We make water-rescue gear and sell it through dealers to fire brigades, lifeguards and harbour crews. They lose rescuers' time, and sometimes rescuers, swimming out to people; they ask for a battery-powered rescue stretcher boat, steered by radio from the shore.

1. 300 a year. Upper-middle price: brigades compare quotes, but reliability comes first.
2. Fits a locker 1,900 x 900 x 300 mm; two people carry it, so 40 kg at most.
3. Reaches a person 300 m out within 90 s, then tows up to 200 kg of people in the water. Steers from a standstill.
4. Carries one 70 kg person lying down, upright and clear of the water; the legs may trail.
5. Holed and flooded, still floats with that person.
6. Runs one hour, warming included, at 36 V, which dealers' service gear handles. Charges overnight without being opened.
7. Lying surface at 25 °C in 10 °C air, nowhere above 45 °C.
8. Radio reach 800 m. Visible at night. Can be stopped by hand on the craft.
9. Ashore, the lying surface bears 200 kg, and a 700 N heel anywhere. Any handhold takes 1,000 N and a gloved hand. Crews' 50 mm straps must fasten across the casualty.
10. Fingers can't reach moving parts (ISO 13857). Electrics to IP67.
11. Salt and fresh water, waves to 1 m, dragging over shingle, storage from -5 to 50 °C in the sun.
12. A dealer can change a battery or drive with hand tools, without soldering.
13. We have an assembly hall, a router, plastics welding and a small machine shop. Regular suppliers cover sheet metal, composites, castings, all common plastics processes, rubber, textiles, turned parts, plating and electronics.

## Design

**What the brief asks of the water**

The craft's design mass is 30 kg, so with its casualty it must float 100 kg, with the lift under the casualty and not only in the bow. The dash is 300 m / 90 s = 3.3 m/s. Coordinates below: x from the centre line, y forward from the jets' aft ends, z up from the keels.

**Decisions**

1. **A U-shaped hull with a full-depth deck.** The casualty slides on from astern, between two arms. Two floats joined by a thin deck would be lighter, but the arms beside the casualty hold only 0.0265 m² x 0.9 m x 2 = 48 litres. So the deck, at z = 155, is itself a float, down to z = 4. The hull is 1,440 mm long and 810 wide; the jets bring the craft to 1,690.

2. **Two jets, no rudder.** One central jet of equal thrust needs √2 times the diameter: its sleeve grows from 152 to 215 mm, higher than the deck, just where the casualty comes aboard. A rudder outside the jet's stream also does nothing at a standstill. One jet on each arm, 303 mm off centre, steers by thrust alone: 205 N x 0.303 m = 62 N m at peak torque. Open propellers lose on finger safety.

3. **One-piece rotomoulded HDPE, 4 mm wall.** HDPE survives shingle and can be welded. Thermoformed halves would need a seam right round the craft; a blow mould this size can't be repaid at 300 a year. Eight hollow posts tie the deck to the bottom. Polyurethane foam (105 litres) fills the hull aft of y = 1,330, supports the deck and keeps a holed hull afloat.

4. **Batteries in the arms.** Two 36 V, 18 Ah packs lie at y = 640 to 1,030. Empty, the water stands at about z = 81 at the impellers, only 2 mm over the shafts. Moving the 6.8 kg of packs into the bow, some 565 mm forward, would shift the craft's centre by over 110 mm and lift the impellers out. Heavy current stays within each arm.

5. **Direct drive.**
   - Need: about 80 N a jet at 2 m/s. The 84 mm nozzle, less its tail cone and guard, leaves 0.0036 m²: 1,000 kg/m³ x 0.0036 m² x 5.8 m/s x (5.8 - 2) m/s = 79 N, at an estimated 2 N m.
   - Motor: 2 N m rated, 3.5 N m peak, 5,000 rpm. No reducer is needed. It sits in an aluminium pod that the stream cools.
   - Shaft: 12 mm stainless 316. At the 4 mm pin hole, 3,500 N mm / 230 mm³ = 15 MPa before stress concentration.
   - Bearings: 6001. The aft one is located both ways and takes the 205 N thrust, far below its static rating of about 2 kN.
   - Structure: the end plate is held by eight M6 bolts. It is also the motor's front shield and cools the speed controller.

6. **Duct centred on the motor.** The vane housing's hub fits the motor's 38 mm tail with 0.1 mm clearance a side, so the impeller runs in its shroud with a gap of little over 1 mm. Housing and impeller are cast A356; sleeve and nozzle are moulded PBT-GF30.

7. **Guarded openings.** Intake slots are under 8 mm wide and over 50 mm from the blades; the outlet's gaps are 7 mm at the mouth.

8. **Warm deck.** A plain heating film needs its thermostat to stay safe. A self-limiting 200 W film also holds itself back at every spot. It has two zones, each with a thermistor and a 45 °C cut-out. A 1 mm aluminium panel above shields it and spreads the heat; EPDM covers that. Between the end studs, 895 mm apart, the hull outgrows the panel by 895 x 0.00013 x 30 K = 3.5 mm in the sun, under 2 mm at each end. The 5 mm studs have 3.5 mm play a side in their 12 mm bores.

9. **Handles.** Six HDPE tubes, 37 mm across with a 3 mm wall, stand in pairs so that straps pass through. A sideways 1,000 N on the middle of the bar gives 500 N x 40 mm / 2,520 mm³ = 8 MPa at each foot. Under the bar there is about 30 mm for fingers.

10. **Electrics in the bow.** The control box hangs under a plastic hatch, which lets radio through to the receivers stuck beneath it. The hand switch drops both contactors. Beacon, siren, lamp and charging socket stand on the foredeck.

11. **Cables.** Each arm has one 8 mm, nine-core loom with moulded plugs, drawn through a 28 mm duct in the foam. No plug at the control box fits another's socket. Slack lets the box be lifted out and the drives laid aside. Each speed controller holds its five heavy leads in screw clamps and its signal lead in a latched socket; leads potted into it would have to be cut and soldered to change a drive.

**Making, at 300 craft a year**

- Hull: rotomoulded, then routed and drilled in a jig. Even walls, generous rounds.
- Handle halves, sleeve, nozzle, control box: injection moulded, shaped to leave their tools.
- Vane housing, impeller: investment cast; only fits and joint faces are milled.
- End plate, motor housing, shaft: turned. The shaft is ground and its seal band hard-chromed.
- Panel, pocket lid, battery tray: laser-cut aluminium; the tray is folded.
- Mat and hatch cover: cut from sheet. Gaskets and pack pads: steel-rule die.
- Control board: etched with heavy copper, assembled and varnished.
- Bought: motors, speed controllers, packs, switchgear, heater, radio, beacon, fittings, plugs, bearings, seals, fasteners.

**Assembly**

1. Weld handles and drain sockets to the hull; set the arms' rivet nuts.
2. Pour the foam round cores, draw them, set the other rivet nuts.
3. Build each battery on its tray and slide it in from astern as a drawer.
4. Build motor, end plate and controller on the bench. Connect the drawer's leads, then bolt the drive to the arm on a gasket.
5. Fit sleeve with vane housing, then impeller, then nozzle.
6. Fit the foredeck's fittings, plug first; nut them through the hatch.
7. Plug in the heated deck and nut it from below, through the posts.
8. Fit control box and hatch on their gaskets; reeve the grab line.

Service runs backwards. A pack sits ahead of its jet, so changing one means removing nozzle, impeller, sleeve and end plate. I accept that to keep each arm to one large opening.

**Check against the brief**

1. Volume: processes suit 300 a year. Price: not costed.
2. Size: met, 1,690 x 270 mm, and about 830 mm wide over the slack grab line. Mass: met; design mass 30 kg, while my piece-by-piece estimate is 33 kg.
3. Dash: to be tested; estimate 4.2 m/s at rated torque. Towing 200 kg: to be tested. Steering from a standstill: met, an estimated 62 N m from one jet.
4. Casualty: partly missed. With 70 kg on the middle of the mat I estimate 7 degrees of trim, upright, but the mat's aft quarter awash. Lying about 90 mm further forward keeps it dry. I estimate that it stays upright with up to 75 kg, and that with 70 kg it rights itself with at most 37 N m, which lying 37 N m / (70 kg x 9.81 m/s²) = 0.054 m off centre uses up. So a heavier adult, or one who shifts sideways, could be tipped into the water; a sitting person is to be tested. Before release, the arms need more foam-filled volume aft, above the empty craft's waterline so that the jets stay immersed, until the mat lies dry and neither a heavier adult nor one lying off centre capsizes it. How much has to be worked out; it adds weight.
5. Holed: met on paper; 105 litres of foam less 33 kg leaves 72 kg, and with the volume of the other parts I estimate 85 kg, against 70 kg. How it trims then, and whether it stays upright, is to be worked out with the arms' new volume and tested.
6. One hour: to be tested; 2 x 36 V x 18 Ah / 1,150 W = 1.1 h, which leaves little for cold or ageing: with 12% of the charge gone it falls short. Before release the packs need more capacity; how much has to be worked out together with the trim. Charging: met; 18 Ah / 4.5 A = 4 h, through the foredeck socket.
7. Warmth: to be tested; 200 W / (0.42 m² x 15 K) covers a loss of 32 W/m²K. It can't warm a part under water, so the mat's aft quarter stays cold until the arms have their added volume. The 45 °C limit: to be tested; estimate 42 °C under a blanket.
8. Radio reach: to be tested. Beacon: 4 W of red LEDs; how far it shows at night, low over the waves, is to be tested. Hand stop: met; the switch's two poles cut the supply to both contactors' coils.
9. Deck under 200 kg: met; 1,960 N is 4.6 kPa over the mat, and the foam below crushes at over 100 kPa. A heel gives an estimated 110 MPa in the panel over a sensor's dimple, against 193 MPa yield; elsewhere panel and skin must spread it over 700 N / 100 kPa = 70 cm² to spare the foam, or be thicker; to be tested. Handle welds and glove room: to be tested; 30 mm is tight for a thick glove, and if it jams the bars must stand higher. Straps: met, 119 mm between the legs.
10. Fingers: met; ISO 13857 asks 20 mm behind slots of 6 to 8 mm, and the blades lie over 50 mm from both openings. IP67: to be tested by immersion.
11. Waves: to be tested; half-immersed jets will gulp air at times, and reversing gives little thrust astern. A righting moment of 37 N m is also little in waves, so the arms' added volume must be worked out for them too. Corrosion: coatings, a zinc anode on each end plate and barrier paste; to be tested. Shingle: missed at the jets, otherwise to be tested; the hull bears it, but the lowest screw head on each sleeve is only 0.25 mm above the keels, so a beach would grind the jets. Before release, each jet needs a runner under it that takes the ground and is borne by the arm, not by the sleeve, within the locker's spare 30 mm of height and without starving the intake. Its section and its hold on the arm have to be worked out with the arm's new shape. Storage, hot and at -5 °C: to be tested, above all for the packs.
12. Service: met, though slow for a battery. Once a drive is off its arm, loosening two clamps and drawing one plug frees it.

The model doesn't have these changes yet: it still lacks the arms' added volume aft, the runners under the jets and the larger packs.

design.py (build123d, millimetres) builds the pieces and their assembly, and ends with product, the parts list, where each made piece names the folder of its shop programs. Its other words: bodies: what moves as one, the first standing still; joins: how the copies of a body hold; joints: a tree, each at 0 in the pose drawn; cables: drawn only; order: each copy with the way it comes from, and how far; show: about six seconds of the product at work; carries: the load of its use; yearly: how many are made in a year; spec: the ratings, loads, sizes and flows of such a product; drives: what moves each axis; tools: tool points with their payload; balances: it walks, flies, swims or balances. Part 1 of 3:

FILE: design.py
"""Remote-controlled rescue stretcher: a rotomoulded, foam-filled U-shaped hull with a heated deck and a waterjet on each arm."""
import functools
import math

from build123d import *


# x runs to starboard, y from the jets' ends to the bow, z up from the keels.
LENGTH, BEAM, HEIGHT = 1690, 810, 270
SIDES = (-1, 1)  # port, starboard
UP = (Align.CENTER, Align.CENTER, Align.MIN)
DOWN = (Align.CENTER, Align.CENTER, Align.MAX)

# ---- Hull
WALL, EDGE_R, WELL_BLEND = 4, 6, 8
MID = 79  # height of the jets' axes, the widest line and the mould's parting
JET_X = 303
NECK_Y, NECK_ROUND = 250, 5  # each arm ends in a flat wall, which its jet is bolted to
TUNNEL_D, TUNNEL_LEAD = 96, 0.6  # opening in that wall, for battery and switchgear, and its lead-in
BOW_Y = 1200  # the bow is swept about an upright axis here
WELL_HALF, WELL_AHEAD, WELL_FULLNESS = 229, 114, 2.5  # the well's rounded front
# A section: inner side, outer side, crown from, crown to, crown height at each end, keel from, keel to, keel height, fullness of the inner and outer shoulder
NECK = (227, 379, 302, 304, 155, 155, 302, 304, 3, 0.55, 0.55)
ARM = (WELL_HALF, BEAM / 2, 290, 328, 180, 180, 300, 326, 0, 0.7, 0.55)
COWL = (WELL_HALF, BEAM / 2, 277, 330, 186, 186, 300, 326, 0, 0.7, 0.58)
# The neck: y, and the share of the full arm in width and in height. Its crown rises early, for buoyancy aft
NECK_RUN = [(250, 0, 0), (280, 0.07, 0.29), (310, 0.22, 0.54), (340, 0.42, 0.73), (370, 0.63, 0.86), (400, 0.8, 0.94), (430, 0.92, 0.98), (460, 0.985, 0.997), (490, 1, 1)]
COWL_RUN = [(1150, 0), (1160, 0.1), (1170, 0.35), (1180, 0.65), (1190, 0.9), (BOW_Y, 1)]
LIP_W, NOSE_W, SPOON_W, BOW_KEEL, COWL_RISE = 84, 15, 190, 3, 2  # on the centre line: the rounds of lip and nose, the spoon bow, its keel, the crown's rise
BOW_STEPS, NOSE_LOST = 24, 1  # the middle flute takes the very tip off
FORE_Y, FORE_Z, FORE_SLOPE = 1484, 155, 13  # middle of the hatch, and the foredeck's fall
FORE = Plane((0, FORE_Y, FORE_Z), (1, 0, 0), (0, math.sin(math.radians(FORE_SLOPE)), math.cos(math.radians(FORE_SLOPE))))
FLUTE_ANGLES, FLUTE_R, FLUTE_DEPTH, FLUTE_LEANS = (65, 90, 115), 70, 7, (-33, 22)  # three flutes wrap round the nose
DECK_AFT = 299
DECK_Z = 155  # high enough to carry the casualty clear of the water
DECK_UNDER, DECK_RAMP, TRANSOM_FOOT, TRANSOM_LEAN = 4, 405, 30, 2  # the deck is full depth to the transom, to carry a load on its middle
DECK_HALF, DECK_AHEAD = 305, 215  # it runs on into the arms and the bow
POSTS = [(s * x, y) for x, y in ((195, 350), (195, 655), (195, 960), (150, 1245)) for s in SIDES]  # hollow posts tie deck to bottom, and take the panel's studs
POST_FOOT_D, POST_TOP_D, POST_BORE, POST_NECK, POST_FLARE = 42, 32, 12, 18, 8
TROUGH_XS, TROUGH_R, TROUGH_DEPTH, TROUGH_FROM, TROUGH_TO = (-115, 0, 115), 36, 16, 460, 1150  # stiffen the underside
POCKET_Y, POCKET_L, POCKET_W, POCKET_DEPTH = 1245, 150, 56, 52  # for the heater's plug and the slack of its lead
POCKET_SOCKET_X, POCKET_DRAIN_X = 52, -42
LID_T, LID_LAP, LID_SLOT, REBATE_PLAY, REBATE_LEAN = 4, 17, 14, 2, 55  # a plate in a rebate carries the deck over the pocket
SENSORS = [(s * 60, 800) for s in SIDES]  # each heater zone's thermistor and cut-out lie under the casualty's trunk
POD_W, POD_L, POD_H, DIMPLE_R, DIMPLE_DEPTH = 9, 40, 4, 8.5, 6.5  # they are potted in pods, which hang free in narrow dimples of the deck
FOAM_FRONT = 1330  # the hull is filled with foam from the transom to here, under all of the mat; the bow is left hollow for the electrics
HAND_WAY = (76, 64)  # cored in the foam from the bow to the heater's socket

# ---- Handles
HANDLE_X, HANDLE_FIRST, HANDLE_PITCH = 307, 447, 444
HANDLE_SPAN, HANDLE_D, HANDLE_RISE, HANDLE_BEND, HANDLE_WALL = 156, 37, 40, 34, 3
HANDLE_SEATS = [(HANDLE_FIRST + k * HANDLE_PITCH, z) for k, z in enumerate((190, 190, 195))]
FOOT_D, FOOT_FLARE, FOOT_FLARE_BOW = 39, 32, (34, 11)

# ---- Foredeck, in its own plane
HATCH_W, HATCH_END_W, HATCH_L, HATCH_CORNER = 288, 252, 156, 10
HATCH_T, HATCH_GASKET_T, HATCH_GASKET_SQUEEZED, BOX_WALL = 8, 4, 2.4, 2
GASKET_T, GASKET_SQUEEZED = 3, 1.9  # on the arms' ends
HATCH_SINK, RECESS_SLOPE = 14, 0.28  # the cover lies in a recess
HATCH_LEDGE = 21
HATCH_SCREWS = [(sx * x, sy * y) for x, y in ((72, 69), (120, 66)) for sx in SIDES for sy in SIDES] + [(-135, 0), (135, 0)]
BOX_SCREWS = [(0, s * HATCH_SCREWS[0][1]) for s in SIDES]  # under the cover, they hold the hull's ledge to the control box where the cover's screws stand far apart
KEY_AT, KEY_D, KEY_L = (36, -68), 4, 8  # a peg that lets the control box in one way only
BEACON_AT, BEACON_D, BEACON_BASE_D, BEACON_L = (-66, 138.5), 97, 103, 149
SWITCH_AT, VENT_AT, LAMP_AT, SOCKET_AT, SIREN_AT = (95, 131), (-186, 77), (-247, 23), (165, 95), (217, 59)
PANEL_THREADS = [(BEACON_AT, 22), (SWITCH_AT, 22), (VENT_AT, 12), (LAMP_AT, 16), (SOCKET_AT, 16), (SIREN_AT, 16)]
PANEL_PLAY = 0.3
SWITCH_PEG_AT, SWITCH_PEG_D = (0, -17), 3  # keeps the switch from turning in its hole
FILL_Y, FILL_T = 820, 0.5  # the foam's resin is injected here, half way round the outer shoulder of each arm; a sealed rivet nut closes the hole
INSERT_M4, INSERT_M6 = (4, 6, 9, 0.8, 16), (6, 9, 13, GASKET_SQUEEZED, 22)  # sealed rivet nuts: thread, hole, head across, head high with its seal, length
INSERT_HOLE, INSERT_HEAD, INSERT_HEAD_T = INSERT_M4[1:4]
BOLT_R, BOLT_ANGLES = 62, (15, 75, 105, 165, 195, 255, 285, 350)  # hold each end plate; the last stands off the pattern, so that it fits one way only
RING_SCREW_Y, RING_ANGLES = 235, (36, 90, 150, 210, 270, 330)  # six screws round each sleeve's mouth; the first, underneath, stands off the pattern likewise
DRAIN_Y, DRAIN_Z, DRAIN_HOLE, DRAIN_RECESS = 290, 12, 16, 30  # at the lowest point aft in each arm, also for the leak test
SINK_D = 9  # ISO 10642 M4 heads

# ---- Deck
MAT_W, MAT_AFT, MAT_FRONT, MAT_FRONT_W, MAT_CUT, MAT_BOW = 430, 307, 1308, 258, 83, 6  # the cut corners are bowed, like the well's front
PANEL_T, PANEL_INSET, HEATER_T, MAT_T, HEATER_BOSS, HEATER_BOSS_H = 1, 3, 0.5, 1.5, 12, 10
STUD_D, STUD_L, DECK_WASHER = 5, 30, (5.3, 20, 3)  # thick washers bridge the posts' bores, which leave the hull room to grow in the sun

# ---- Jet, along its own z from the sleeve's end; its y points down
SLEEVE_D, SLEEVE_END_D, SLEEVE_WALL, SLEEVE_COLLAR, SLEEVE_FRONT = 152, 143, 3, 222, NECK_Y - 0.8
VANE_ANGLES, VANE_SCREW_ZS = range(0, 360, 90), (105, 123)
BLISTER_D, BLISTER_H, BLISTER_SLOPE = 11, 1.2, 20  # low bosses under the screws round the mouth
SLOT_FIRST, SLOT_L, SLOT_RIB, SLOT_ROWS, SLOT_W, SLOT_PITCH, SLOTS, SLOT_BELOW = 145, 24.5, 4, 3, 7.1, 11.5, 11, 32  # intake
BELLY, BELLY_FROM, BELLY_TO = 1.4, 136, 229.5  # the wall is so much thicker under the intake
PLATE_AFT, PLATE_BACK, PLATE_FLOOR, PLATE_FACE, PLATE_FRONT = 220.5, 228, 234, NECK_Y - GASKET_SQUEEZED, NECK_Y + 3.5
PLATE_D, PLATE_HUB_D, PILOT_D, CUP_D = 145.8, 92, TUNNEL_D - 0.6, 89  # the rim centres the sleeve, the pilot enters the arm
PLATE_RING_Z, PLATE_RING = 242, (143, 2)  # O-ring, bore x cord, that keeps air out of the intake; no hole passes over it
ARM_GASKET_D = 144
ANODE_ANGLE, ANODE_R, ANODE_D, ANODE_T = 135, 59, 22, 10
BOSS_D, BOSS_END, BOSS_RING_Z, BOSS_RING = 60, 213, 216.4, (57, 2)
GROOVE_W = 2.7  # for O-rings of 2 mm cord
BEARING_D, SHAFT_D, BEARING_W, BEARING_AFT, BEARING_FRONT, BEARING_SEAT_END = 28, 12, 8, 116, 213.5, 222.5  # 6001
SEAL_D, SEAL_W, TAIL_END, TAIL_D, TAIL_SHOULDER = 30, 7, 98, 38, 127  # DIN 3760 12 x 30 x 7
HOUSING_D, HOUSING_BORE, HOUSING_CONE, FLANGE_D, FLANGE_T, FLANGE_R, FLANGE_ANGLES = 66, 60.05, 139, 88, 4, 39, range(0, 360, 60)
STATOR_D, STATOR_BORE, STACK_AFT, STACK_L, WINDING_H = 60, 33.2, 149, 55, 7
ROTOR_D, ROTOR_BORE, ROTOR_OVER, COLLAR_D, COLLAR_L = 32, 16, 2, 19, 3
SHAFT_END, SHAFT_THREAD, PIN_Z, PIN_D, PIN_L, PIN_SINK, WASHER_T = 44, 8, 92, 4, 22, 5.4, 4
IMPELLER_D, HUB_D, IMPELLER_AFT, IMPELLER_FRONT, BLADES, BLADE_PITCH, BLADE_AFT = 109, 44, 60, 96, 3, 65, 70
SHAFT_STEP = IMPELLER_AFT - 0.3  # the nut draws its washer against this shoulder, so the pin bears only torque and thrust
BLADE_ROWS = [(0, 56, 2.2, 1.6), (13, 56, 4.2, 2.6), (26, 56, 5.4, 3.2), (39, 56, 6, 3.5), (52, 56, 6, 3.5), (65, 56, 5.6, 3.2), (78, 54, 4.8, 2.8), (91, 48, 3.6, 2.2), (104, 36, 2, 1.6)]  # angle, reach, thickness at root and tip
DUCT_R, DUCT_WALL, JOINT_Z, BELL_FROM, BELL_TO, BELL_R, SEALANT_T = 55.8, 3, 96, 128, 142, 68.5, 0.5
STRUT_T, STRUT_AFT, STRUT_MID, PAD_W, PAD_PLAY = 4, 100, 115, 9, 0.15  # the four cast pads are bedded in sealant, and the thin sleeve gives between them
NOZZLE_SCREW_R, NOZZLE_ANGLES, NOZZLE_FLANGE_R, NOZZLE_FLANGE_T = 63, range(15, 360, 60), 67.8, 3.5
NOZZLE_END, NOZZLE_R, THROAT_Z, CONE_Z, CONE_END_R, GUIDES, GUARD_RS, GUARD_L = 2, 42, 58, 30, 17, 7, (25, 34), 10  # gaps of 7 (ISO 13857)
LEAD_R, LEAD_ANGLES, GLAND_H = 21.5, (210, 270, 330), 22  # the motor's three leads
ESC_W, ESC_H, ESC_L, ESC_Y, ESC_EAR = 62, 32, 36, 16, 4
ESC_SCREWS = [(sx * (ESC_W / 2 - 5), ESC_Y + sy * (ESC_H / 2 - 5)) for sx in SIDES for sy in SIDES]

# ---- Battery and its tray: a drawer in the foam of each arm, shut in by the end plate. The pack lies as far forward as leaves the impellers primed
PACK_W, PACK_AFT, PACK_L, PACK_CORNER, PACK_PLAY, PACK_LEAD_IN = 70, 640, 390, 10, 1, 30
PAD_SIZE, PAD_T, PAD_SQUEEZED = 60, 10, 7
TRAY_T, TRAY_BEND, TRAY_W, TRAY_FLOOR, TRAY_SIDE, TRAY_AFT, PRONG_H = 2, 2, 64, 28, 28, 292, 16
STOP_W, STOP_H, PACK_SCREWS = 52, 32, [(s * 17, 6) for s in SIDES]
FINGER_Z, FINGER_HOLE = 311, (40, 20)
CONTACTOR_Z, CONTACTOR_X, FUSE_Z, FUSE_X, FOOT_SPAN, FOOT_T = PACK_AFT - 140, 10, PACK_AFT - 60, 10, 52, 4
PROBE_Z, PROBE_SIZE = 345, (14, 24, 14)
DRAWER_PLUG_X, DRAWER_PLUG_Z, DRAWER_PLUG_SIZE = -20, PACK_AFT - 120, (18, 44, 16)
DUCT_D, DUCT_Y, DUCT_MOUTH, LIMBER_D = 28, -68, (305, 375), 20  # a way over each battery that the loom's plugs pass through, and one for water under it
GEAR_SCREWS = [(x, z + s * FOOT_SPAN / 2) for x, z in ((CONTACTOR_X, CONTACTOR_Z), (FUSE_X, FUSE_Z)) for s in SIDES]
CLINCH_HOLE = 5.4

# ---- Control box, hung under the hatch
BOX_W, BOX_L, BOX_DEPTH, BOX_CORNER, BOX_DRAFT = 206, 110, 48, 12, 1
# Sealed sockets in its floor, one for each lead: thread, pins, angle of the key, place. No plug fits another's socket
PORTS = {"port": (16, 14, 0, (-82, -36)), "lamp": (8, 5, 135, (-82, -6)), "beacon": (8, 3, 90, (-82, 16)), "siren": (8, 4, 45, (-82, 38)),
         "starboard": (16, 19, 90, (82, -36)), "heater": (16, 7, 210, (82, -8)), "charge": (12, 4, 45, (82, 17)), "switch": (12, 4, 135, (82, 40))}
PORT_NOSE, PORT_TAIL, PORT_GRIP, PORT_NUT_T, PIN_GRIP = 16, 10, 8, 3, 5
PORT_SIZES = {16: (22, 20, 42), 12: (17, 14.5, 40), 8: (12, 10, 32)}  # by thread: the socket's flange, the plug across and long. Each fitting's plug passes its panel hole and its nut
ELBOW_H, ELBOW_L = 28, 34
BOARD_W, BOARD_L, BOARD_T, BOARD_CORNER, POST_H, POST_D, BOARD_HOLE = 124, 92, 1.6, 3, 8, 6.4, 3.2
BOARD_SCREWS = [(sx * 57, sy * 41) for sx in SIDES for sy in SIDES]
# The board's sockets, by what they serve
SOCKETS = {"port pack": (-54, -27), "port drive": (-54, -10), "receiver": (-54, 14), "signals": (-36, 39),
           "starboard pack": (54, -27), "starboard drive": (54, -10), "switch": (54, 9), "navigation": (54, 25), "heater": (29, -38)}
RECEIVER_AT, NAVIGATION_AT = (0, -36), (-80, 16)  # both are stuck under the cover: the radio receiver at its high edge, the compass away from the heavy leads

SEAT = FORE.offset(-HATCH_SINK)
BOX_FRAME = SEAT.offset(HATCH_GASKET_SQUEEZED)  # the underside of the box's flange
BOX_FLOOR = BOX_WALL - BOX_DEPTH
COVER_FRAME = BOX_FRAME.offset(BOX_WALL + HATCH_GASKET_SQUEEZED)
JET_FRAMES = [Plane((s * JET_X, 0, MID), (1, 0, 0), (0, 1, 0)) for s in SIDES]  # z forward, y down


def mix(a, b, share):
    return tuple(p + (q - p) * share for p, q in zip(a, b))


def shoulder(side, corner, flat, fullness):
    """One rounded corner of a section, from the widest line to the crown or keel."""
    return Edge.make_bezier(side, mix(side, corner, fullness), mix(flat, corner, fullness), flat)


def hull_section(row, wall, askew=0.0):
    """askew: what the inner wall's setback gains or loses, as a share, to stay even where the section crosses it at a slant or it lies back."""
    inner, outer, c0, c1, z0, z1, k0, k1, keel, full0, full1 = row
    fall = (z1 - z0) / (c1 - c0)
    crown = lambda r: (r, z0 + fall * (r - c0) - wall * math.hypot(1, fall))
    inner, outer, keel = inner + wall * (1 + askew), outer - wall, keel + wall
    return Wire([
        shoulder((inner, MID), crown(inner), crown(c0), full0), Edge.make_line(crown(c0), crown(c1)), shoulder((outer, MID), crown(outer), crown(c1), full1),
        shoulder((outer, MID), (outer, keel), (k1, keel), 0.55), Edge.make_line((k1, keel), (k0, keel)), shoulder((inner, MID), (inner, keel), (k0, keel), 0.55)])


def nose_radius(angle):
    return 1 / math.hypot(math.cos(math.radians(angle)) / (BEAM / 2), math.sin(math.radians(angle)) / (LENGTH + NOSE_LOST - BOW_Y))


def bow_row(angle):
    """The section of the bow at an angle from the starboard beam."""
    c, s = abs(math.cos(math.radians(angle))), math.sin(math.radians(angle))
    inner, outer = ((c / WELL_HALF) ** WELL_FULLNESS + (s / WELL_AHEAD) ** WELL_FULLNESS) ** (-1 / WELL_FULLNESS), nose_radius(angle)
    c0 = inner + COWL[2] - COWL[0] + (LIP_W - COWL[2] + COWL[0]) * s**2
    c1 = outer - NOSE_W - (COWL[1] - COWL[3] - NOSE_W) * (1 - s**3) ** 1.3
    k1 = outer - (COWL[1] - COWL[7]) * c**2 - SPOON_W * s**2
    plane = lambda r: FORE_Z + 2.5 - (BOW_Y + r * s - FORE_Y) * math.tan(math.radians(FORE_SLOPE))  # a little over the foredeck, which is cut flat
    level = COWL[4] + COWL_RISE * s**2
    height = lambda r: (level**-90 + plane(r) ** -90) ** (-1 / 90)
    return (inner, outer, c0, c1, height(c0), height(c1), inner + COWL[6] - COWL[0], k1, BOW_KEEL * s**4, COWL[9], COWL[10])


def neck_row(wide, high):
    """A section of the neck: its sides and keel grow by one share, its crown and inner shoulder by the other."""
    plan, crown = mix(NECK, ARM, wide), mix(NECK, ARM, high)
    return (*plan[:2], *crown[2:6], *plan[6:9], *crown[9:])


def across(y):
    return Plane((0, y, 0), (1, 0, 0), (0, -1, 0))


def radial(angle):
    c, s = math.cos(math.radians(angle)), math.sin(math.radians(angle))
    return Plane((0, BOW_Y, 0), (c, s, 0), (s, -c, 0))


def turned(profile):
    """The half section of a round piece about z, from (radius, z) corners."""
    with BuildSketch(Plane.XZ) as half:
        Polygon(*profile, align=None)
    return half.sketch


def hatch_outline(inset=0.0):
    """Straight fore and aft, bowed at each side."""
    with BuildSketch() as outline:
        with BuildLine():
            side = ThreePointArc((HATCH_END_W / 2, -HATCH_L / 2), (HATCH_W / 2, 0), (HATCH_END_W / 2, HATCH_L / 2))
            Line(side @ 1, (-HATCH_END_W / 2, HATCH_L / 2))
            mirror(side, Plane.YZ)
            Line((-HATCH_END_W / 2, -HATCH_L / 2), side @ 0)
        make_face()
        if inset:
            offset(amount=-inset, kind=Kind.INTERSECTION)
        fillet(outline.vertices(), max(HATCH_CORNER - inset, 8))
    return outline.sketch


def fill_frame(side):
    """On the outer shoulder of an arm, z out of the hull."""
    curve = shoulder((ARM[1], MID), (ARM[1], ARM[5]), (ARM[3], ARM[5]), ARM[10])
    at, way = curve @ FILL_T, curve % FILL_T
    return Plane((side * at.X, FILL_Y, at.Y), (0, 1, 0), (side * way.Y, 0, -way.X))


def handle_foot(inboard, outboard, deep, wall):
    """A flared foot that a handle is welded to; its x points outboard."""
    reach = lambda flare, down: FOOT_D / 2 + down * math.tan(math.radians(flare)) - wall / math.cos(math.radians(flare))
    with BuildPart() as foot:
        for down in (wall, wall + deep):
            with BuildSketch(Plane.XY.offset(-down)):
                with Locations(((reach(outboard, down) - reach(inboard, down)) / 2, 0)):
                    Circle((reach(outboard, down) + reach(inboard, down)) / 2)
        loft(ruled=True)
        if wall:
            fillet(foot.edges().group_by(Axis.Z)[-1], 2.5)
    return foot.part


def post_core(top, wall):
    """The hollow of a post, from under the bottom up through a skin at the height top."""
    ledge, slope = top - POST_NECK, (POST_FOOT_D - POST_TOP_D) / 2 / (DECK_Z - POST_NECK)
    bore, head, foot = POST_BORE / 2 + wall, POST_TOP_D / 2 + wall, POST_TOP_D / 2 + slope * ledge + wall
    with BuildPart() as core:
        with BuildSketch(Plane.XZ) as half:
            corners = [(head, ledge + wall), (bore, ledge + wall), (bore + 0.5, top - wall)]
            Polygon((0, 0), (foot, 0), *corners, (bore + 5, top - wall), (bore + 5, top + 1), (0, top + 1), align=None)
            for corner, r in zip(corners, (3 + wall, 2.5 * bool(wall), 2.5)):
                if r:
                    fillet(half.vertices().sort_by_distance((*corner, 0))[0], r)
        revolve(axis=Axis.Z)
    return core.part


def capsule(long, r):
    """A round bar along y with ball ends, their centres so far apart."""
    with BuildPart() as bar:
        with BuildSketch():
            SlotCenterToCenter(long, 2 * r, rotation=90)
            split(bisect_by=Plane.YZ)
        revolve(axis=Axis.Y)
    return bar.part


@functools.cache
def hull_body(wall):
    """The hull as it leaves the mould, or with a wall the room inside it."""
    with BuildPart() as arm:
        loft([Face(across(y) * hull_section(neck_row(wide, high), wall)) for y, wide, high in NECK_RUN])
        extrude(Face(across(NECK_RUN[-1][0]) * hull_section(ARM, wall)), COWL_RUN[0][0] - NECK_RUN[-1][0], dir=(0, 1, 0))
        loft([Face(across(y) * hull_section(mix(ARM, COWL, share), wall)) for y, share in COWL_RUN])
        if wall:
            split(bisect_by=across(NECK_Y + wall), keep=Keep.BOTTOM)
        fillet(arm.faces().sort_by(Axis.Y)[0].edges(), NECK_ROUND - wall / 2)
        with BuildPart(mode=Mode.SUBTRACT) as dimple:  # the drain's plug stays above the keel
            with Locations((JET_X, DRAIN_Y, DRAIN_Z + wall)):
                Cone(DRAIN_RECESS / 2 + 0.7 * wall + 8, DRAIN_RECESS / 2 + 0.7 * wall, 20, align=DOWN)
            fillet(dimple.faces().sort_by(Axis.Z)[-1].edges(), 2 + wall)
    with BuildPart() as bow:
        askew = lambda a: 0.16 * math.sin(math.radians(2 * a)) ** 2 - 0.3 * math.sin(math.radians(a)) ** 2
        loft([Face(radial(a) * hull_section(bow_row(a) if 0 < a < 180 else COWL, wall, askew(a))) for a in (180 * k / BOW_STEPS for k in range(BOW_STEPS + 1))])
        with Locations(FORE.offset(-wall)):
            Box(BEAM, BEAM, 60, align=UP, mode=Mode.SUBTRACT)
        with BuildPart(mode=Mode.SUBTRACT) as recess:  # for the hatch
            for up in (0, HATCH_SINK + 1):
                with BuildSketch(SEAT.offset(up - wall)):
                    add(hatch_outline(-0.5 - wall * math.hypot(1, RECESS_SLOPE) - RECESS_SLOPE * (up - wall)))
            loft(ruled=True)
            if wall:
                fillet(recess.faces().sort_by(Axis(FORE.origin, FORE.z_dir))[0].edges(), wall)
        foredeck = bow.faces().filter_by(GeomType.PLANE).filter_by(FORE).sort_by(SortBy.AREA)[-1]
        fillet(foredeck.inner_wires()[0].edges(), EDGE_R - wall)
        for angle in FLUTE_ANGLES:
            for lean in FLUTE_LEANS:
                with Locations(Pos(0, BOW_Y, MID) * Rot(0, 0, angle) * Pos(nose_radius(angle) - FLUTE_DEPTH, 0, 0) * Rot(0, lean, 0) * Pos(FLUTE_R, 0, 0)):
                    Cylinder(FLUTE_R + wall, 220, mode=Mode.SUBTRACT)
    with BuildPart() as deck:
        with BuildSketch(Plane.YZ) as side:  # level on top, with a transom at the open stern
            corners = [(DECK_AFT + TRANSOM_LEAN, DECK_Z), (DECK_AFT, MID), (DECK_AFT + TRANSOM_LEAN, TRANSOM_FOOT), (DECK_RAMP, DECK_UNDER)]
            Polygon(*corners, (LENGTH, DECK_UNDER), (LENGTH, DECK_Z), align=None)
            if wall:
                offset(amount=-wall, kind=Kind.INTERSECTION)
            for k, r in ((0, EDGE_R), (2, 2 * EDGE_R), (3, 150)):
                fillet(side.vertices().sort_by_distance((*corners[k], 0))[0], r - wall)
        extrude(amount=BEAM / 2, both=True)
        with BuildSketch():
            with Locations((0, BOW_Y)):
                Ellipse(DECK_HALF, DECK_AHEAD)
                Rectangle(2 * DECK_HALF - 2, BOW_Y, align=(Align.CENTER, Align.MAX))
        extrude(amount=HEIGHT, mode=Mode.INTERSECT)
        with BuildPart(mode=Mode.SUBTRACT) as pocket:
            with BuildSketch(Plane.XY.offset(DECK_Z - POCKET_DEPTH - wall)):
                with Locations((0, POCKET_Y)):
                    SlotOverall(POCKET_L + 1.9 * wall, POCKET_W + 1.9 * wall)
            extrude(amount=POCKET_DEPTH + 10, taper=-3)
            fillet(pocket.faces().sort_by(Axis.Z)[0].edges(), 5 + wall)
        with BuildPart(mode=Mode.SUBTRACT) as rebate:  # for the pocket's lid
            with BuildSketch(Plane.XY.offset(DECK_Z - LID_T - wall)):
                with Locations((0, POCKET_Y)):
                    lap = LID_LAP + REBATE_PLAY + wall * math.tan(math.radians(45 - REBATE_LEAN / 2))
                    SlotOverall(POCKET_L + 2 * lap, POCKET_W + 2 * lap)
            extrude(amount=LID_T + 2, taper=-REBATE_LEAN)
            fillet(rebate.faces().sort_by(Axis.Z)[0].edges(), 3 + wall)
        fillet([edge for face in deck.faces().filter_by(Plane.XY).sort_by(Axis.Z)[-2:] for edge in face.inner_wires()[0].edges()], EDGE_R - wall)
        with Locations(*POSTS):
            add(post_core(DECK_Z, wall), mode=Mode.SUBTRACT)
        with Locations((POCKET_DRAIN_X, POCKET_Y)):
            add(post_core(DECK_Z - POCKET_DEPTH, wall), mode=Mode.SUBTRACT)
        fillet([edge for face in deck.faces().filter_by(GeomType.PLANE) if face.normal_at().Z < -0.9 and face.center().Z < TRANSOM_FOOT for rim in face.inner_wires() for edge in rim.edges()], POST_FLARE - wall)
        with Locations(*((x, (TROUGH_FROM + TROUGH_TO) / 2, DECK_UNDER + TROUGH_DEPTH - TROUGH_R) for x in TROUGH_XS)):
            add(capsule(TROUGH_TO - TROUGH_FROM, TROUGH_R + wall), mode=Mode.SUBTRACT)
        with Locations(*((x, y, DECK_Z - DIMPLE_DEPTH + DIMPLE_R) for x, y in SENSORS)):
            add(capsule(POD_L, DIMPLE_R + wall), mode=Mode.SUBTRACT)
    with BuildPart() as body:
        add([arm.part, mirror(arm.part, Plane.YZ, mode=Mode.PRIVATE), bow.part])
        add(deck.part)
        well = body.faces().filter_by(Plane.XY).filter_by_position(Axis.Z, DECK_Z - wall - 0.1, DECK_Z - wall + 0.1).sort_by(SortBy.AREA)[-1]
        fillet([edge for edge in well.outer_wire().edges() if edge.bounding_box().size.Y > 1], WELL_BLEND + wall)
        with Locations(*((s * HANDLE_X, y + end * HANDLE_SPAN / 2, z) for s in SIDES for y, z in HANDLE_SEATS for end in SIDES if y < BOW_Y or end < 0)):
            add(handle_foot(FOOT_FLARE, FOOT_FLARE, 34, wall))
        fillet([edge for cone in body.faces(Select.LAST).filter_by(GeomType.CONE) for edge in cone.edges() if edge.geom_type not in (GeomType.CIRCLE, GeomType.LINE)], EDGE_R + wall)
        with Locations(*(Pos(s * HANDLE_X, HANDLE_SEATS[-1][0] + HANDLE_SPAN / 2, HANDLE_SEATS[-1][1]) * Rot(0, 0, 90 - s * 54) for s in SIDES)):
            add(handle_foot(*FOOT_FLARE_BOW, 60, wall))
    return body.part


def spoke(angle, r, z):
    """A place on a jet's side, with its z pointing out from the axis."""
    return Rot(0, 0, angle) * Pos(r, 0, z) * Rot(0, 90, 0)


def ring_of(angles, r, z=0.0):
    return [Pos(r * math.cos(math.radians(a)), r * math.sin(math.radians(a)), z) for a in angles]


def insert_places():
    """Every sealed rivet nut M4 in the hull, z out of the skin."""
    return [*(SEAT.location * Pos(at) for at in HATCH_SCREWS + BOX_SCREWS), *(fill_frame(s).location for s in SIDES)]


def in_jets(*places):
    """The same places in the port jet, then in the starboard one."""
    return [jet.location * at for jet in JET_FRAMES for at in places]


def at_z(z):
    return Pos(0, 0, z)


FLIP = Rot(180, 0, 0)
ARM_NUTS = in_jets(*(at * FLIP for at in ring_of(BOLT_ANGLES, BOLT_R, NECK_Y)))
DRAINS = [Pos(s * JET_X, DRAIN_Y, DRAIN_Z) * FLIP for s in SIDES]
POCKET_FLOOR = DECK_Z - POCKET_DEPTH
HEATER_PORT = Pos(POCKET_SOCKET_X, POCKET_Y, POCKET_FLOOR - WALL)  # on the skin's inside


def hull_holes():
    """Place and diameter of each drilled hole."""
    return [*((at, INSERT_HOLE) for at in insert_places()), *((at, INSERT_M6[1]) for at in ARM_NUTS), *((at, DRAIN_HOLE) for at in DRAINS), (HEATER_PORT * at_z(WALL), PORTS["heater"][0] + PANEL_PLAY),
            *((FORE.location * Pos(at), d + PANEL_PLAY) for at, d in PANEL_THREADS), (FORE.location * Pos(SWITCH_AT) * Pos(SWITCH_PEG_AT), SWITCH_PEG_D + PANEL_PLAY),
            (SEAT.location * Pos(KEY_AT), KEY_D + 1), *((at, TUNNEL_D) for at in in_jets(at_z(NECK_Y) * FLIP))]


def make_hull():
    with BuildPart() as hull:
        add(hull_body(0))
        add(hull_body(WALL), mode=Mode.SUBTRACT)
        with BuildSketch(SEAT.offset(1)):
            add(hatch_outline(HATCH_LEDGE))
        extrude(amount=-WALL - 3, mode=Mode.SUBTRACT)
        holes = hull_holes()
        for d in sorted({d for _, d in holes}):
            with Locations(*(at * Pos(0, 0, 2) for at, size in holes if size == d)):
                Cylinder(d / 2, WALL + 4, align=DOWN, mode=Mode.SUBTRACT)
        with Locations(*in_jets(at_z(NECK_Y - 1))):  # lead-in for the end plate's pilot
            Cone(TUNNEL_D / 2 + TUNNEL_LEAD + 1, TUNNEL_D / 2 + TUNNEL_LEAD - 1, 2, align=UP, mode=Mode.SUBTRACT)
    return hull.part


def make_foam_core():
    """Poured into the hull round cores: keeps it afloat when holed, carries the deck on the bottom, and beds the batteries on every side"""
    limber = MID - DRAIN_Z - WALL - LIMBER_D / 2
    with BuildPart() as ways:
        with Locations(at_z(NECK_Y)):
            Cylinder(TUNNEL_D / 2, PACK_AFT - NECK_Y, align=UP)
        with Locations(at_z(PACK_AFT)):
            Cone(TUNNEL_D / 2, PACK_W / 2 - 1, PACK_LEAD_IN, align=UP)
        with BuildSketch(Plane.XY.offset(PACK_AFT - 1)):
            with Locations((0, -PACK_PLAY)):
                RectangleRounded(PACK_W + 2 * PACK_PLAY, PACK_W + 2 * PACK_PLAY, PACK_CORNER)
        extrude(amount=1 + PACK_L + PAD_SQUEEZED)
        with Locations((0, DUCT_Y, DUCT_MOUTH[1] - 1)):
            Cylinder(DUCT_D / 2, FOAM_FRONT, align=UP)
        with Locations((0, DUCT_Y - DUCT_D / 2 - 1, DUCT_MOUTH[0])):
            Box(DUCT_D + 4, TUNNEL_D / 2 + 4, DUCT_MOUTH[1] - DUCT_MOUTH[0], align=(Align.CENTER, Align.MIN, Align.MIN))
        with Locations((0, limber - 0.5, NECK_Y)):
            Cylinder(LIMBER_D / 2, FOAM_FRONT, align=UP)
        with Locations((0, limber, NECK_Y)):  # open to the tunnel above it
            Box(LIMBER_D - 4, LIMBER_D, PACK_AFT - NECK_Y - 1, align=(Align.CENTER, Align.MAX, Align.MIN))
    with BuildPart() as foam:
        add(hull_body(WALL))
        split(bisect_by=across(FOAM_FRONT))
        add([at * ways.part for at in in_jets(Pos())], mode=Mode.SUBTRACT)
        with BuildSketch(across(FOAM_FRONT)):
            with Locations((POCKET_SOCKET_X, POCKET_FLOOR - HAND_WAY[1] / 2)):
                RectangleRounded(*HAND_WAY, 15)
        extrude(amount=FOAM_FRONT - POCKET_Y + POCKET_W / 2 - 8, mode=Mode.SUBTRACT)
        for places, (_, hole, _, _, long) in ((ARM_NUTS, INSERT_M6), (insert_places()[-2:], INSERT_M4), (DRAINS, (0, DRAIN_HOLE, 0, 0, LIMBER_D / 2))):
            with Locations(*places):
                Cylinder(hole / 2 + 0.1, long + 0.5, align=DOWN, mode=Mode.SUBTRACT)
    return foam.part


def handle_body(wall):
    """A round bar in the shape of a bridge."""
    with BuildPart() as bar:
        with BuildLine(Plane.YZ):
            FilletPolyline((-HANDLE_SPAN / 2, 0), (-HANDLE_SPAN / 2, HANDLE_RISE), (HANDLE_SPAN / 2, HANDLE_RISE), (HANDLE_SPAN / 2, 0), radius=HANDLE_BEND)
        with BuildSketch(Plane((0, -HANDLE_SPAN / 2, 0), (0, 1, 0), (0, 0, 1))):
            Circle(HANDLE_D / 2 - wall)
        sweep()
    return bar.part


def make_handle_half():
    # Two like shells, hot-plate welded together and then to the hull, whose two-part mould can't form the finger hole
    with BuildPart() as half:
        add(handle_body(0))
        add(handle_body(HANDLE_WALL), mode=Mode.SUBTRACT)
        split(bisect_by=Plane.YZ)
    return half.part


def deck_outline(inset=0.0):
    with BuildSketch() as outline:
        with BuildLine():
            corner = SagittaArc((MAT_W / 2, MAT_FRONT - MAT_CUT), (MAT_FRONT_W / 2, MAT_FRONT), -MAT_BOW)
            Line(corner @ 1, (-MAT_FRONT_W / 2, MAT_FRONT))
            mirror(corner, Plane.YZ)
            Polyline((-MAT_W / 2, MAT_FRONT - MAT_CUT), (-MAT_W / 2, MAT_AFT), (MAT_W / 2, MAT_AFT), corner @ 0)
        make_face()
        if inset:
            offset(amount=-inset, kind=Kind.INTERSECTION)
        fillet(outline.vertices(), 4)
    return outline.sketch


def make_deck_panel():
    """Lies over the heater, shields it and spreads its warmth"""
    with BuildPart() as panel:
        extrude(deck_outline(PANEL_INSET), PANEL_T)
        with Locations(*POSTS):
            Hole(STUD_D / 2)
    return panel.part


def make_pocket_lid():
    """Bonded under the heater, whose lead enters its slot from the side; it bears on the rebate round the pocket"""
    with BuildPart() as lid:
        with BuildSketch() as outline:
            SlotOverall(POCKET_L + 2 * LID_LAP, POCKET_W + 2 * LID_LAP)
            with Locations((POCKET_DRAIN_X, POCKET_W / 2)):
                SlotCenterToCenter(POCKET_W, LID_SLOT, rotation=90, mode=Mode.SUBTRACT)
            fillet(outline.vertices().sort_by_distance((POCKET_DRAIN_X, POCKET_W / 2 + LID_LAP, 0))[:2], 2)
        extrude(amount=LID_T)
    return lid.part


def make_deck_mat():
    with BuildPart() as mat:
        extrude(deck_outline(), MAT_T)
    return mat.part


def make_hatch_cover():
    with BuildPart() as cover:
        extrude(hatch_outline(), HATCH_T)
        with Locations(*((x, y, HATCH_T) for x, y in HATCH_SCREWS)):
            CounterSinkHole(4.5 / 2, SINK_D / 2, counter_sink_angle=90)
    return cover.part


def make_hatch_gasket():
    """Soft closed-cell EPDM foam (ASTM D1056 2A1), drawn at its free thickness"""
    with BuildPart() as gasket:
        with BuildSketch():
            add(hatch_outline())
            add(hatch_outline(HATCH_LEDGE - 1), mode=Mode.SUBTRACT)
            with Locations(*HATCH_SCREWS, *BOX_SCREWS):
                Circle(INSERT_HEAD / 2 + 0.1, mode=Mode.SUBTRACT)
            with Locations(KEY_AT):
                Circle(KEY_D / 2 + 0.5, mode=Mode.SUBTRACT)
        extrude(amount=HATCH_GASKET_T)
    return gasket.part


def make_arm_gasket():
    """Closed-cell EPDM foam between the arm's moulded end and its end plate, which lands on the rivet nuts' heads; drawn at its free thickness"""
    with BuildPart() as gasket:
        with BuildSketch():
            Circle(ARM_GASKET_D / 2)
            Circle(TUNNEL_D / 2, mode=Mode.SUBTRACT)
            with Locations(*ring_of(BOLT_ANGLES, BOLT_R)):
                Circle(INSERT_M6[2] / 2, mode=Mode.SUBTRACT)
        extrude(amount=GASKET_T)
    return gasket.part


def box_body(wall):
    with BuildPart() as tub:
        with BuildSketch(Plane.XY.offset(wall)):
            lean = wall * math.tan(math.radians(BOX_DRAFT))
            RectangleRounded(BOX_W - 2 * (wall - lean), BOX_L - 2 * (wall - lean), BOX_CORNER - wall + lean)
        extrude(amount=-BOX_DEPTH, taper=BOX_DRAFT)
        fillet(tub.faces().sort_by(Axis.Z)[0].edges(), 4 - wall)
    return tub.part


def make_control_box():
    with BuildPart() as box:
        extrude(hatch_outline(), BOX_WALL)
        add(box_body(0))
        add(box_body(BOX_WALL), mode=Mode.SUBTRACT)
        fillet(box.faces().filter_by(Plane.XY).sort_by(Axis.Z)[-2].inner_wires()[0].edges(), BOX_WALL / 2)  # the flange's root
        with Locations(*((x, y, BOX_WALL) for x, y in HATCH_SCREWS)):  # stops, up to the cover and down to the rivet nuts, set the gaskets' squeeze
            Cone(INSERT_HEAD / 2 - 0.1, INSERT_HEAD / 2 - 0.2, HATCH_GASKET_SQUEEZED, align=UP)
        with Locations(*HATCH_SCREWS, *BOX_SCREWS):
            Cone(INSERT_HEAD / 2 - 0.2, INSERT_HEAD / 2 - 0.1, HATCH_GASKET_SQUEEZED - INSERT_HEAD_T, align=DOWN)
            Hole(4.5 / 2)
        with Locations(*((x, y, BOX_FLOOR) for x, y in BOARD_SCREWS)):  # posts for the board's thread-forming screws
            Cone(POST_D / 2 + 0.15, POST_D / 2, POST_H, align=UP)
            Cone(1.1, 1.18, POST_H, align=UP, mode=Mode.SUBTRACT)
        with Locations(KEY_AT):
            Cone(KEY_D / 2 - 0.4, KEY_D / 2, KEY_L, align=DOWN)
        for thread, _, _, at in PORTS.values():
            with Locations((*at, BOX_FLOOR + 1)):
                Cylinder((thread + PANEL_PLAY) / 2, BOX_WALL + 2, align=DOWN, mode=Mode.SUBTRACT)
    return box.part


def make_control_board():
    with BuildPart() as board:
        with BuildSketch():
            RectangleRounded(BOARD_W, BOARD_L, BOARD_CORNER)
            with Locations(*BOARD_SCREWS):
                Circle(BOARD_HOLE / 2, mode=Mode.SUBTRACT)
        extrude(amount=BOARD_T)
    return board.part


def sleeve_radius(z):
    return (SLEEVE_END_D + (SLEEVE_D - SLEEVE_END_D) * min(z / SLEEVE_COLLAR, 1)) / 2


SLEEVE_OUTSIDE = [(SLEEVE_END_D / 2 - 0.6, 0), (sleeve_radius(0.6), 0.6), (SLEEVE_D / 2, SLEEVE_COLLAR), (SLEEVE_D / 2, SLEEVE_FRONT)]
SLEEVE_INSIDE = [(SLEEVE_END_D / 2 - SLEEVE_WALL, 0), (SLEEVE_D / 2 - SLEEVE_WALL, SLEEVE_COLLAR), (SLEEVE_D / 2 - SLEEVE_WALL + 0.2, SLEEVE_FRONT - 3), (SLEEVE_D / 2 - SLEEVE_WALL + 1.2, SLEEVE_FRONT)]
RING_SEATS = [spoke(a, SLEEVE_D / 2 + BLISTER_H * (a != 90), RING_SCREW_Y) for a in RING_ANGLES]  # the lowest has no boss, to stay above the keel


def sleeve_moulding():
    with BuildPart() as sleeve:
        revolve(turned([(0, 0), *SLEEVE_OUTSIDE, (0, SLEEVE_FRONT)]), Axis.Z)
        with BuildPart() as belly:
            r0, r1 = sleeve_radius(BELLY_FROM) - BELLY, SLEEVE_D / 2 - BELLY
            revolve(turned([(0, BELLY_FROM), (r0 - 2 * BELLY, BELLY_FROM), (r0 + 0.1, BELLY_FROM + 8), (r1, BELLY_TO - 2), (r1 - 2 * BELLY, BELLY_TO + 2), (0, BELLY_TO + 2)]), Axis.Z)
        with Locations((0, 2 * BELLY, 0)):
            add(belly.part)
        with Locations(*(at for at, a in zip(RING_SEATS, RING_ANGLES) if a != 90)):
            Cone(BLISTER_D / 2 + 2.8 / math.tan(math.radians(BLISTER_SLOPE)), BLISTER_D / 2, 2.8, align=DOWN)
        revolve(turned([(0, 0), *SLEEVE_INSIDE, (0, SLEEVE_FRONT)]), Axis.Z, mode=Mode.SUBTRACT)
        with BuildSketch(Plane((0, SLOT_BELOW, 0), (-1, 0, 0), (0, 1, 0))):  # intake grille, low in the underside; its bars run with the stream, under 8 apart (ISO 13857)
            with Locations((0, SLOT_FIRST + (SLOT_ROWS * (SLOT_L + SLOT_RIB) - SLOT_RIB) / 2)):
                with GridLocations(SLOT_PITCH, SLOT_L + SLOT_RIB, SLOTS, SLOT_ROWS):
                    Rectangle(SLOT_W, SLOT_L)
        extrude(amount=SLEEVE_D / 2 - SLOT_BELOW + 3, taper=-0.55, mode=Mode.SUBTRACT)
    return sleeve.part


def make_jet_sleeve():
    with BuildPart() as sleeve:
        add(sleeve_moulding())
        with Locations(*RING_SEATS):
            Cylinder(5.5 / 2, 12, mode=Mode.SUBTRACT)
        with Locations(*(spoke(a, sleeve_radius(z), z) for a in VANE_ANGLES for z in VANE_SCREW_ZS)):
            Cylinder(4.5 / 2, 12, mode=Mode.SUBTRACT)
    return sleeve.part


TAP_DRILL = {3: 2.5, 4: 3.3, 5: 4.2, 12: 10.5}
PITCH = {3: 0.5, 4: 0.7, 5: 0.8, 6: 1, 8: 1.25, 12: 1.5, 16: 1, 22: 1.5}


def drilled_depth(d, deep):
    return deep + 1.6 * PITCH[d]


def tapped(d, deep):
    """A blind tapped hole down from z = 0, ending in the point of a 140 degree drill."""
    r, end = TAP_DRILL[d] / 2, drilled_depth(d, deep)
    with BuildPart() as hole:
        revolve(turned([(0, 1), (0, -end - r * math.tan(math.radians(20))), (r, -end), (r, -deep), (d / 2, -deep), (d / 2, 1)]), Axis.Z)
    return hole.part


ANODE_AT = ring_of([ANODE_ANGLE], ANODE_R, PLATE_BACK)[0] * FLIP
# Tapped holes of the end plate: place, thread, depth
PLATE_TAPS = [*((at * FLIP, 4, 7.2) for at in ring_of(FLANGE_ANGLES, FLANGE_R, PLATE_AFT)), *((Pos(x, y, PLATE_FLOOR), 3, 7) for x, y in ESC_SCREWS),
              (ANODE_AT, 4, 7.2), *((spoke(a, PLATE_D / 2, RING_SCREW_Y), 5, 10.5) for a in RING_ANGLES)]
GLAND_TAP, BOLT_HOLE = 10.4, 6.6
PLATE_FRONT_OUTSIDE = [(PILOT_D / 2 - 0.8, PLATE_FRONT), (PILOT_D / 2, PLATE_FRONT - 0.8), (PILOT_D / 2, PLATE_FACE), (PLATE_D / 2 - 0.5, PLATE_FACE), (PLATE_D / 2, PLATE_FACE - 1.4)]
PLATE_CUP = [(CUP_D / 2 + 0.8, PLATE_FRONT), (CUP_D / 2, PLATE_FRONT - 0.8), (CUP_D / 2, PLATE_FLOOR)]
PLATE_AFT_OUTSIDE = [(BOSS_D / 2 - 0.5, BOSS_END), (BOSS_D / 2, BOSS_END + 1.4), (BOSS_D / 2, PLATE_AFT), (PLATE_HUB_D / 2 - 0.5, PLATE_AFT), (PLATE_HUB_D / 2, PLATE_AFT + 0.5),
                     (PLATE_HUB_D / 2, PLATE_BACK), (PLATE_D / 2 - 0.8, PLATE_BACK), (PLATE_D / 2, PLATE_BACK + 0.8)]
PLATE_SEAT = [(BEARING_D / 2 + 0.5, BOSS_END), (BEARING_D / 2, BOSS_END + 0.5), (BEARING_D / 2, BEARING_SEAT_END), (10, BEARING_SEAT_END), (10, BEARING_SEAT_END + 2)]


def groove(ring, z, outside):
    return turned([(ring[0] / 2, z - GROOVE_W / 2), (outside / 2 + 1, z - GROOVE_W / 2), (outside / 2 + 1, z + GROOVE_W / 2), (ring[0] / 2, z + GROOVE_W / 2)])


def make_end_plate():
    """Shuts the arm, is the motor's front shield, and cools the speed controller"""
    with BuildPart() as plate:
        revolve(turned([(0, PLATE_SEAT[-1][1]), *PLATE_SEAT[::-1], *PLATE_AFT_OUTSIDE, *PLATE_FRONT_OUTSIDE[::-1], *PLATE_CUP, (0, PLATE_FLOOR)]), Axis.Z)
        revolve(groove(PLATE_RING, PLATE_RING_Z, PLATE_D), Axis.Z, mode=Mode.SUBTRACT)
        revolve(groove(BOSS_RING, BOSS_RING_Z, BOSS_D), Axis.Z, mode=Mode.SUBTRACT)
        with Locations(*ring_of(LEAD_ANGLES, LEAD_R, PLATE_FLOOR)):  # M12 x 1.5 for the glands
            CounterBoreHole(TAP_DRILL[12] / 2, 6, GLAND_TAP, depth=PLATE_FLOOR - BOSS_END + 1)
        with Locations(*ring_of(BOLT_ANGLES, BOLT_R, PLATE_FACE)):
            Hole(BOLT_HOLE / 2)
        add([at * tapped(d, deep) for at, d, deep in PLATE_TAPS], mode=Mode.SUBTRACT)
    return plate.part


HOUSING_OUTSIDE = [(TAIL_D / 2 - 0.8, TAIL_END), (TAIL_D / 2, TAIL_END + 0.8), (TAIL_D / 2, TAIL_SHOULDER), (HUB_D / 2, TAIL_SHOULDER), (HOUSING_D / 2, HOUSING_CONE),
                   (HOUSING_D / 2, PLATE_AFT - FLANGE_T), (FLANGE_D / 2 - 0.5, PLATE_AFT - FLANGE_T), (FLANGE_D / 2, PLATE_AFT - FLANGE_T + 0.5), (FLANGE_D / 2, PLATE_AFT)]
HOUSING_ROOM = [(HOUSING_BORE / 2 + 0.5, PLATE_AFT), (HOUSING_BORE / 2, PLATE_AFT - 1.4), (HOUSING_BORE / 2, STACK_AFT), (STATOR_D / 2 - 1.2, STACK_AFT),
                (STATOR_D / 2 - 1.2, STACK_AFT - WINDING_H - 1.5), (19, 130), (12.5, 130)]

HOUSING_SEATS = [(SEAL_D / 2 + 0.4, TAIL_END), (SEAL_D / 2, TAIL_END + 1.1), (SEAL_D / 2, TAIL_END + 2 * SEAL_W), (BEARING_D / 2 + 0.4, TAIL_END + 2 * SEAL_W), (BEARING_D / 2, TAIL_END + 2 * SEAL_W + 0.4),
                 (BEARING_D / 2, BEARING_AFT + BEARING_W), (12.5, BEARING_AFT + BEARING_W)]
BORE_CLIP_GROOVE, BORE_CLIP_SLOT, SHAFT_CLIP_GROOVE, SHAFT_CLIP_SLOT = 29.4, 1.3, 11.5, 1.1  # DIN 472 28 x 1.2 and DIN 471 12 x 1


def make_motor_housing():
    with BuildPart() as housing:
        revolve(turned([*HOUSING_OUTSIDE, *HOUSING_ROOM, *HOUSING_SEATS[::-1]]), Axis.Z)
        with Locations((0, 0, BEARING_AFT)):
            Cylinder(BORE_CLIP_GROOVE / 2, BORE_CLIP_SLOT, align=DOWN, mode=Mode.SUBTRACT)
        with Locations(*ring_of(FLANGE_ANGLES, FLANGE_R, PLATE_AFT)):
            Hole(4.5 / 2, FLANGE_T + 1)
    return housing.part


ROTOR_AFT, ROTOR_FRONT = STACK_AFT - ROTOR_OVER, STACK_AFT + STACK_L + ROTOR_OVER
SHAFT_FRONT, SEAT_D, TRACK_D = BEARING_FRONT + BEARING_W, SHAFT_D + 0.005, SHAFT_D - 0.03  # ground: bearing seats k5, and the track that seals and impeller slide onto
RELIEF_D, RELIEF_W = 6.2, 3
CHROME_T, CHROME_FROM, CHROME_TO = 0.05, TAIL_END - 2, TAIL_END + 2 * SEAL_W + 1  # the band under the seals is ground so much under size, and hard-chromed up to it
BAND_D = TRACK_D - 2 * CHROME_T  # the steel under the chrome, which isn't drawn
SHAFT_AFT_OUTSIDE = [(SHAFT_THREAD / 2 - 1, SHAFT_END), (SHAFT_THREAD / 2, SHAFT_END + 1), (SHAFT_THREAD / 2, SHAFT_STEP), (5.5, SHAFT_STEP), (TRACK_D / 2, SHAFT_STEP + 1.5),
                     (TRACK_D / 2, BEARING_AFT - 0.6), (SEAT_D / 2, BEARING_AFT - 0.4), (SEAT_D / 2, BEARING_AFT + BEARING_W), (ROTOR_BORE / 2 - 0.5, BEARING_AFT + BEARING_W),
                     (ROTOR_BORE / 2 - 0.015, BEARING_AFT + BEARING_W + 0.5), (ROTOR_BORE / 2 - 0.015, ROTOR_FRONT), (COLLAR_D / 2, ROTOR_FRONT)]
SHAFT_FRONT_OUTSIDE = [(SEAT_D / 2 - 0.5, SHAFT_FRONT), (SEAT_D / 2, SHAFT_FRONT - 0.5), (SEAT_D / 2, BEARING_FRONT), (ROTOR_BORE / 2, BEARING_FRONT), (ROTOR_BORE / 2, ROTOR_FRONT + COLLAR_L), (COLLAR_D / 2, ROTOR_FRONT + COLLAR_L)]
CENTRE_D = 3


def make_jet_shaft():
    with BuildPart() as shaft:
        revolve(turned([(0, SHAFT_END + CENTRE_D / 2 * math.sqrt(3)), (CENTRE_D / 2, SHAFT_END), *SHAFT_AFT_OUTSIDE, *SHAFT_FRONT_OUTSIDE[::-1], (0, SHAFT_FRONT)]), Axis.Z)
        for d, z, wide in ((SHAFT_CLIP_GROOVE, BEARING_AFT, SHAFT_CLIP_SLOT), (RELIEF_D, SHAFT_STEP, RELIEF_W), (BAND_D, CHROME_TO, CHROME_TO - CHROME_FROM)):
            revolve(turned([(d / 2, z - wide), (SHAFT_D, z - wide), (SHAFT_D, z), (d / 2, z)]), Axis.Z, mode=Mode.SUBTRACT)
        with Locations(spoke(0, 0, PIN_Z)):
            Hole(PIN_D / 2)
        with Locations(*(spoke(a, SHAFT_D / 2 + 1, PIN_Z) for a in (0, 180))):  # both mouths are countersunk, for the seals' lips pass over them
            Cone(PIN_SINK / 2 - 1, PIN_SINK / 2 + 1, 2, align=DOWN, mode=Mode.SUBTRACT)
    return shaft.part


def blade_height(angle):
    return BLADE_AFT + BLADE_PITCH * angle / 360


def blade_section(reach, root, tip):
    """A tapering blade, rounded into the hub."""
    r, blend = HUB_D / 2 - 0.15, 0.4 * root
    with BuildSketch(Plane.XZ) as section:
        with BuildLine():
            side = [Polyline((r - 2, 0), (r - 2, root / 2 + blend), (r, root / 2 + blend)), RadiusArc((r, root / 2 + blend), (r + blend, root / 2), -1.05 * blend), Polyline((r + blend, root / 2), (reach, tip / 2), (reach, 0))]
            mirror(side, Plane.XZ)
        make_face()
    return section.sketch.face()


def impeller_casting(stock):
    """Hub and right-handed blades, with stock on the hub's ends."""
    with BuildPart() as blade:
        loft([Rot(0, 0, a) * Pos(0, 0, blade_height(a)) * blade_section(*sizes) for a, *sizes in BLADE_ROWS])
    with BuildPart() as casting:
        with Locations((0, 0, IMPELLER_AFT - stock)):
            Cylinder(HUB_D / 2, IMPELLER_FRONT - IMPELLER_AFT + 2 * stock, align=UP)
        with PolarLocations(0, BLADES):
            add(blade.part)
    return casting.part


def make_impeller():
    with BuildPart() as impeller:
        add(impeller_casting(0))
        Cylinder(IMPELLER_D / 2, IMPELLER_FRONT + 1, align=UP, mode=Mode.INTERSECT)
        Hole(SHAFT_D / 2)
        with BuildSketch(Plane.XY.offset(PIN_Z - PIN_D / 2)):  # the drive pin lies in this slot
            SlotCenterToCenter(PIN_L + 1, PIN_D + 0.1)
        extrude(amount=10, mode=Mode.SUBTRACT)
        with Locations((0, 0, IMPELLER_FRONT)):
            Cone(SHAFT_D / 2 - 0.5, SHAFT_D / 2 + 0.5, 1, align=DOWN, mode=Mode.SUBTRACT)
    return impeller.part


def pad_radius(z):
    return sleeve_radius(z) - SLEEVE_WALL - PAD_PLAY


VANE_TAPS = [*((at * FLIP, 4, 7.7) for at in ring_of(NOZZLE_ANGLES, NOZZLE_SCREW_R, JOINT_Z)), *((spoke(a, pad_radius(z), z), 4, 8.1) for a in VANE_ANGLES for z in VANE_SCREW_ZS)]
VANE_BORE, BELL_PARTING = TAIL_D + 0.2, BELL_TO - DUCT_WALL / 2
BELL = ((DUCT_R, BELL_FROM), (DUCT_R + 3.5, BELL_TO - 4.5), (BELL_R, BELL_TO))  # the duct's rounded mouth


def vane_casting(stock):
    """Bell mouth and duct, four struts to the hub round the motor's tail, and pads for the sleeve's screws; stock on the aft face and in the hub."""
    aft, lip = JOINT_Z - stock, pad_radius(BELL_TO) + PAD_PLAY - SEALANT_T
    with BuildPart() as outside:
        with BuildSketch(Plane.XZ):  # pads
            Polygon((DUCT_R, aft), (pad_radius(aft), aft), (pad_radius(BELL_PARTING), BELL_PARTING), (DUCT_R, BELL_PARTING), align=None)
        revolve(axis=Axis.Z)
        with BuildSketch():
            with PolarLocations(0, 2, angular_range=180):
                Rectangle(SLEEVE_D, PAD_W)
        extrude(amount=BELL_TO, mode=Mode.INTERSECT)
        with Locations(*ring_of(NOZZLE_ANGLES, NOZZLE_SCREW_R, aft)):  # bosses for the nozzle's screws, run up into the bell
            Cylinder(4.2, BELL_TO - 1 - aft, align=UP)
        with PolarLocations(DUCT_R + 4, len(NOZZLE_ANGLES), NOZZLE_ANGLES[0]):
            with Locations((0, 0, aft)):
                Box(7, 5, BELL_TO - 1 - aft, align=UP)
    with BuildPart() as strut:  # streamlined, and flared into hub and duct
        for r, flare in ((HUB_D / 2 - 1, 2), (HUB_D / 2 + 0.8, 0.4), (HUB_D / 2 + 2.5, 0), (DUCT_R - 2.5, 0), (DUCT_R - 0.9, 0.4), (DUCT_R + 0.7, 2)):
            with BuildSketch(Plane.YZ.offset(r)):
                with BuildLine():
                    flank = Spline((0.8 + flare, STRUT_AFT), (STRUT_T / 2 + flare, STRUT_MID), (0.9 + flare, TAIL_SHOULDER - 1.5), tangents=((0.2, 1), (0, 1), (-0.3, 1)))
                    other = mirror(flank, Plane.YZ)
                    Line(flank @ 0, other @ 0)
                    Line(flank @ 1, other @ 1)
                make_face()
        loft(ruled=True)
    with BuildPart() as casting:
        add(outside.part)
        with BuildSketch(Plane.XZ):
            with BuildLine():
                Polyline((0, aft), (DUCT_R + DUCT_WALL, aft), (DUCT_R + DUCT_WALL, BELL_FROM))
                ThreePointArc((DUCT_R + DUCT_WALL, BELL_FROM), (BELL[1][0] + 2.3, BELL[1][1] - 2), (BELL_R, BELL_TO - DUCT_WALL))
                Polyline((BELL_R, BELL_TO - DUCT_WALL), (lip, BELL_TO - DUCT_WALL), (lip, BELL_TO), (0, BELL_TO), (0, aft))
            make_face()
        revolve(axis=Axis.Z)
        with BuildSketch(Plane.XZ):
            with BuildLine():
                ThreePointArc(*BELL)
                Polyline(BELL[2], (BELL_R, BELL_TO + 1), (0, BELL_TO + 1), (0, aft - 1), (DUCT_R, aft - 1), BELL[0])
            make_face()
        revolve(axis=Axis.Z, mode=Mode.SUBTRACT)
        with PolarLocations(0, len(VANE_ANGLES)):
            add(strut.part)
        with Locations((0, 0, TAIL_END)):
            Cylinder(HUB_D / 2, TAIL_SHOULDER - 1 - TAIL_END, align=UP)
        Hole(VANE_BORE / 2 - stock)
    return casting.part


def make_vane_housing():
    with BuildPart() as housing:
        add(vane_casting(0))
        add([at * tapped(d, deep) for at, d, deep in VANE_TAPS], mode=Mode.SUBTRACT)
    return housing.part


NOZZLE_FLOW = [(DUCT_R, JOINT_Z), (DUCT_R - 0.35, THROAT_Z), (NOZZLE_R + 0.1, NOZZLE_END + 6), (NOZZLE_R, NOZZLE_END)]
NOZZLE_PARTING = [(HUB_D / 2 + 0.3, CONE_Z), (GUARD_RS[0] - 1, NOZZLE_END)]  # the guide vanes' inner edge beside the tail cone
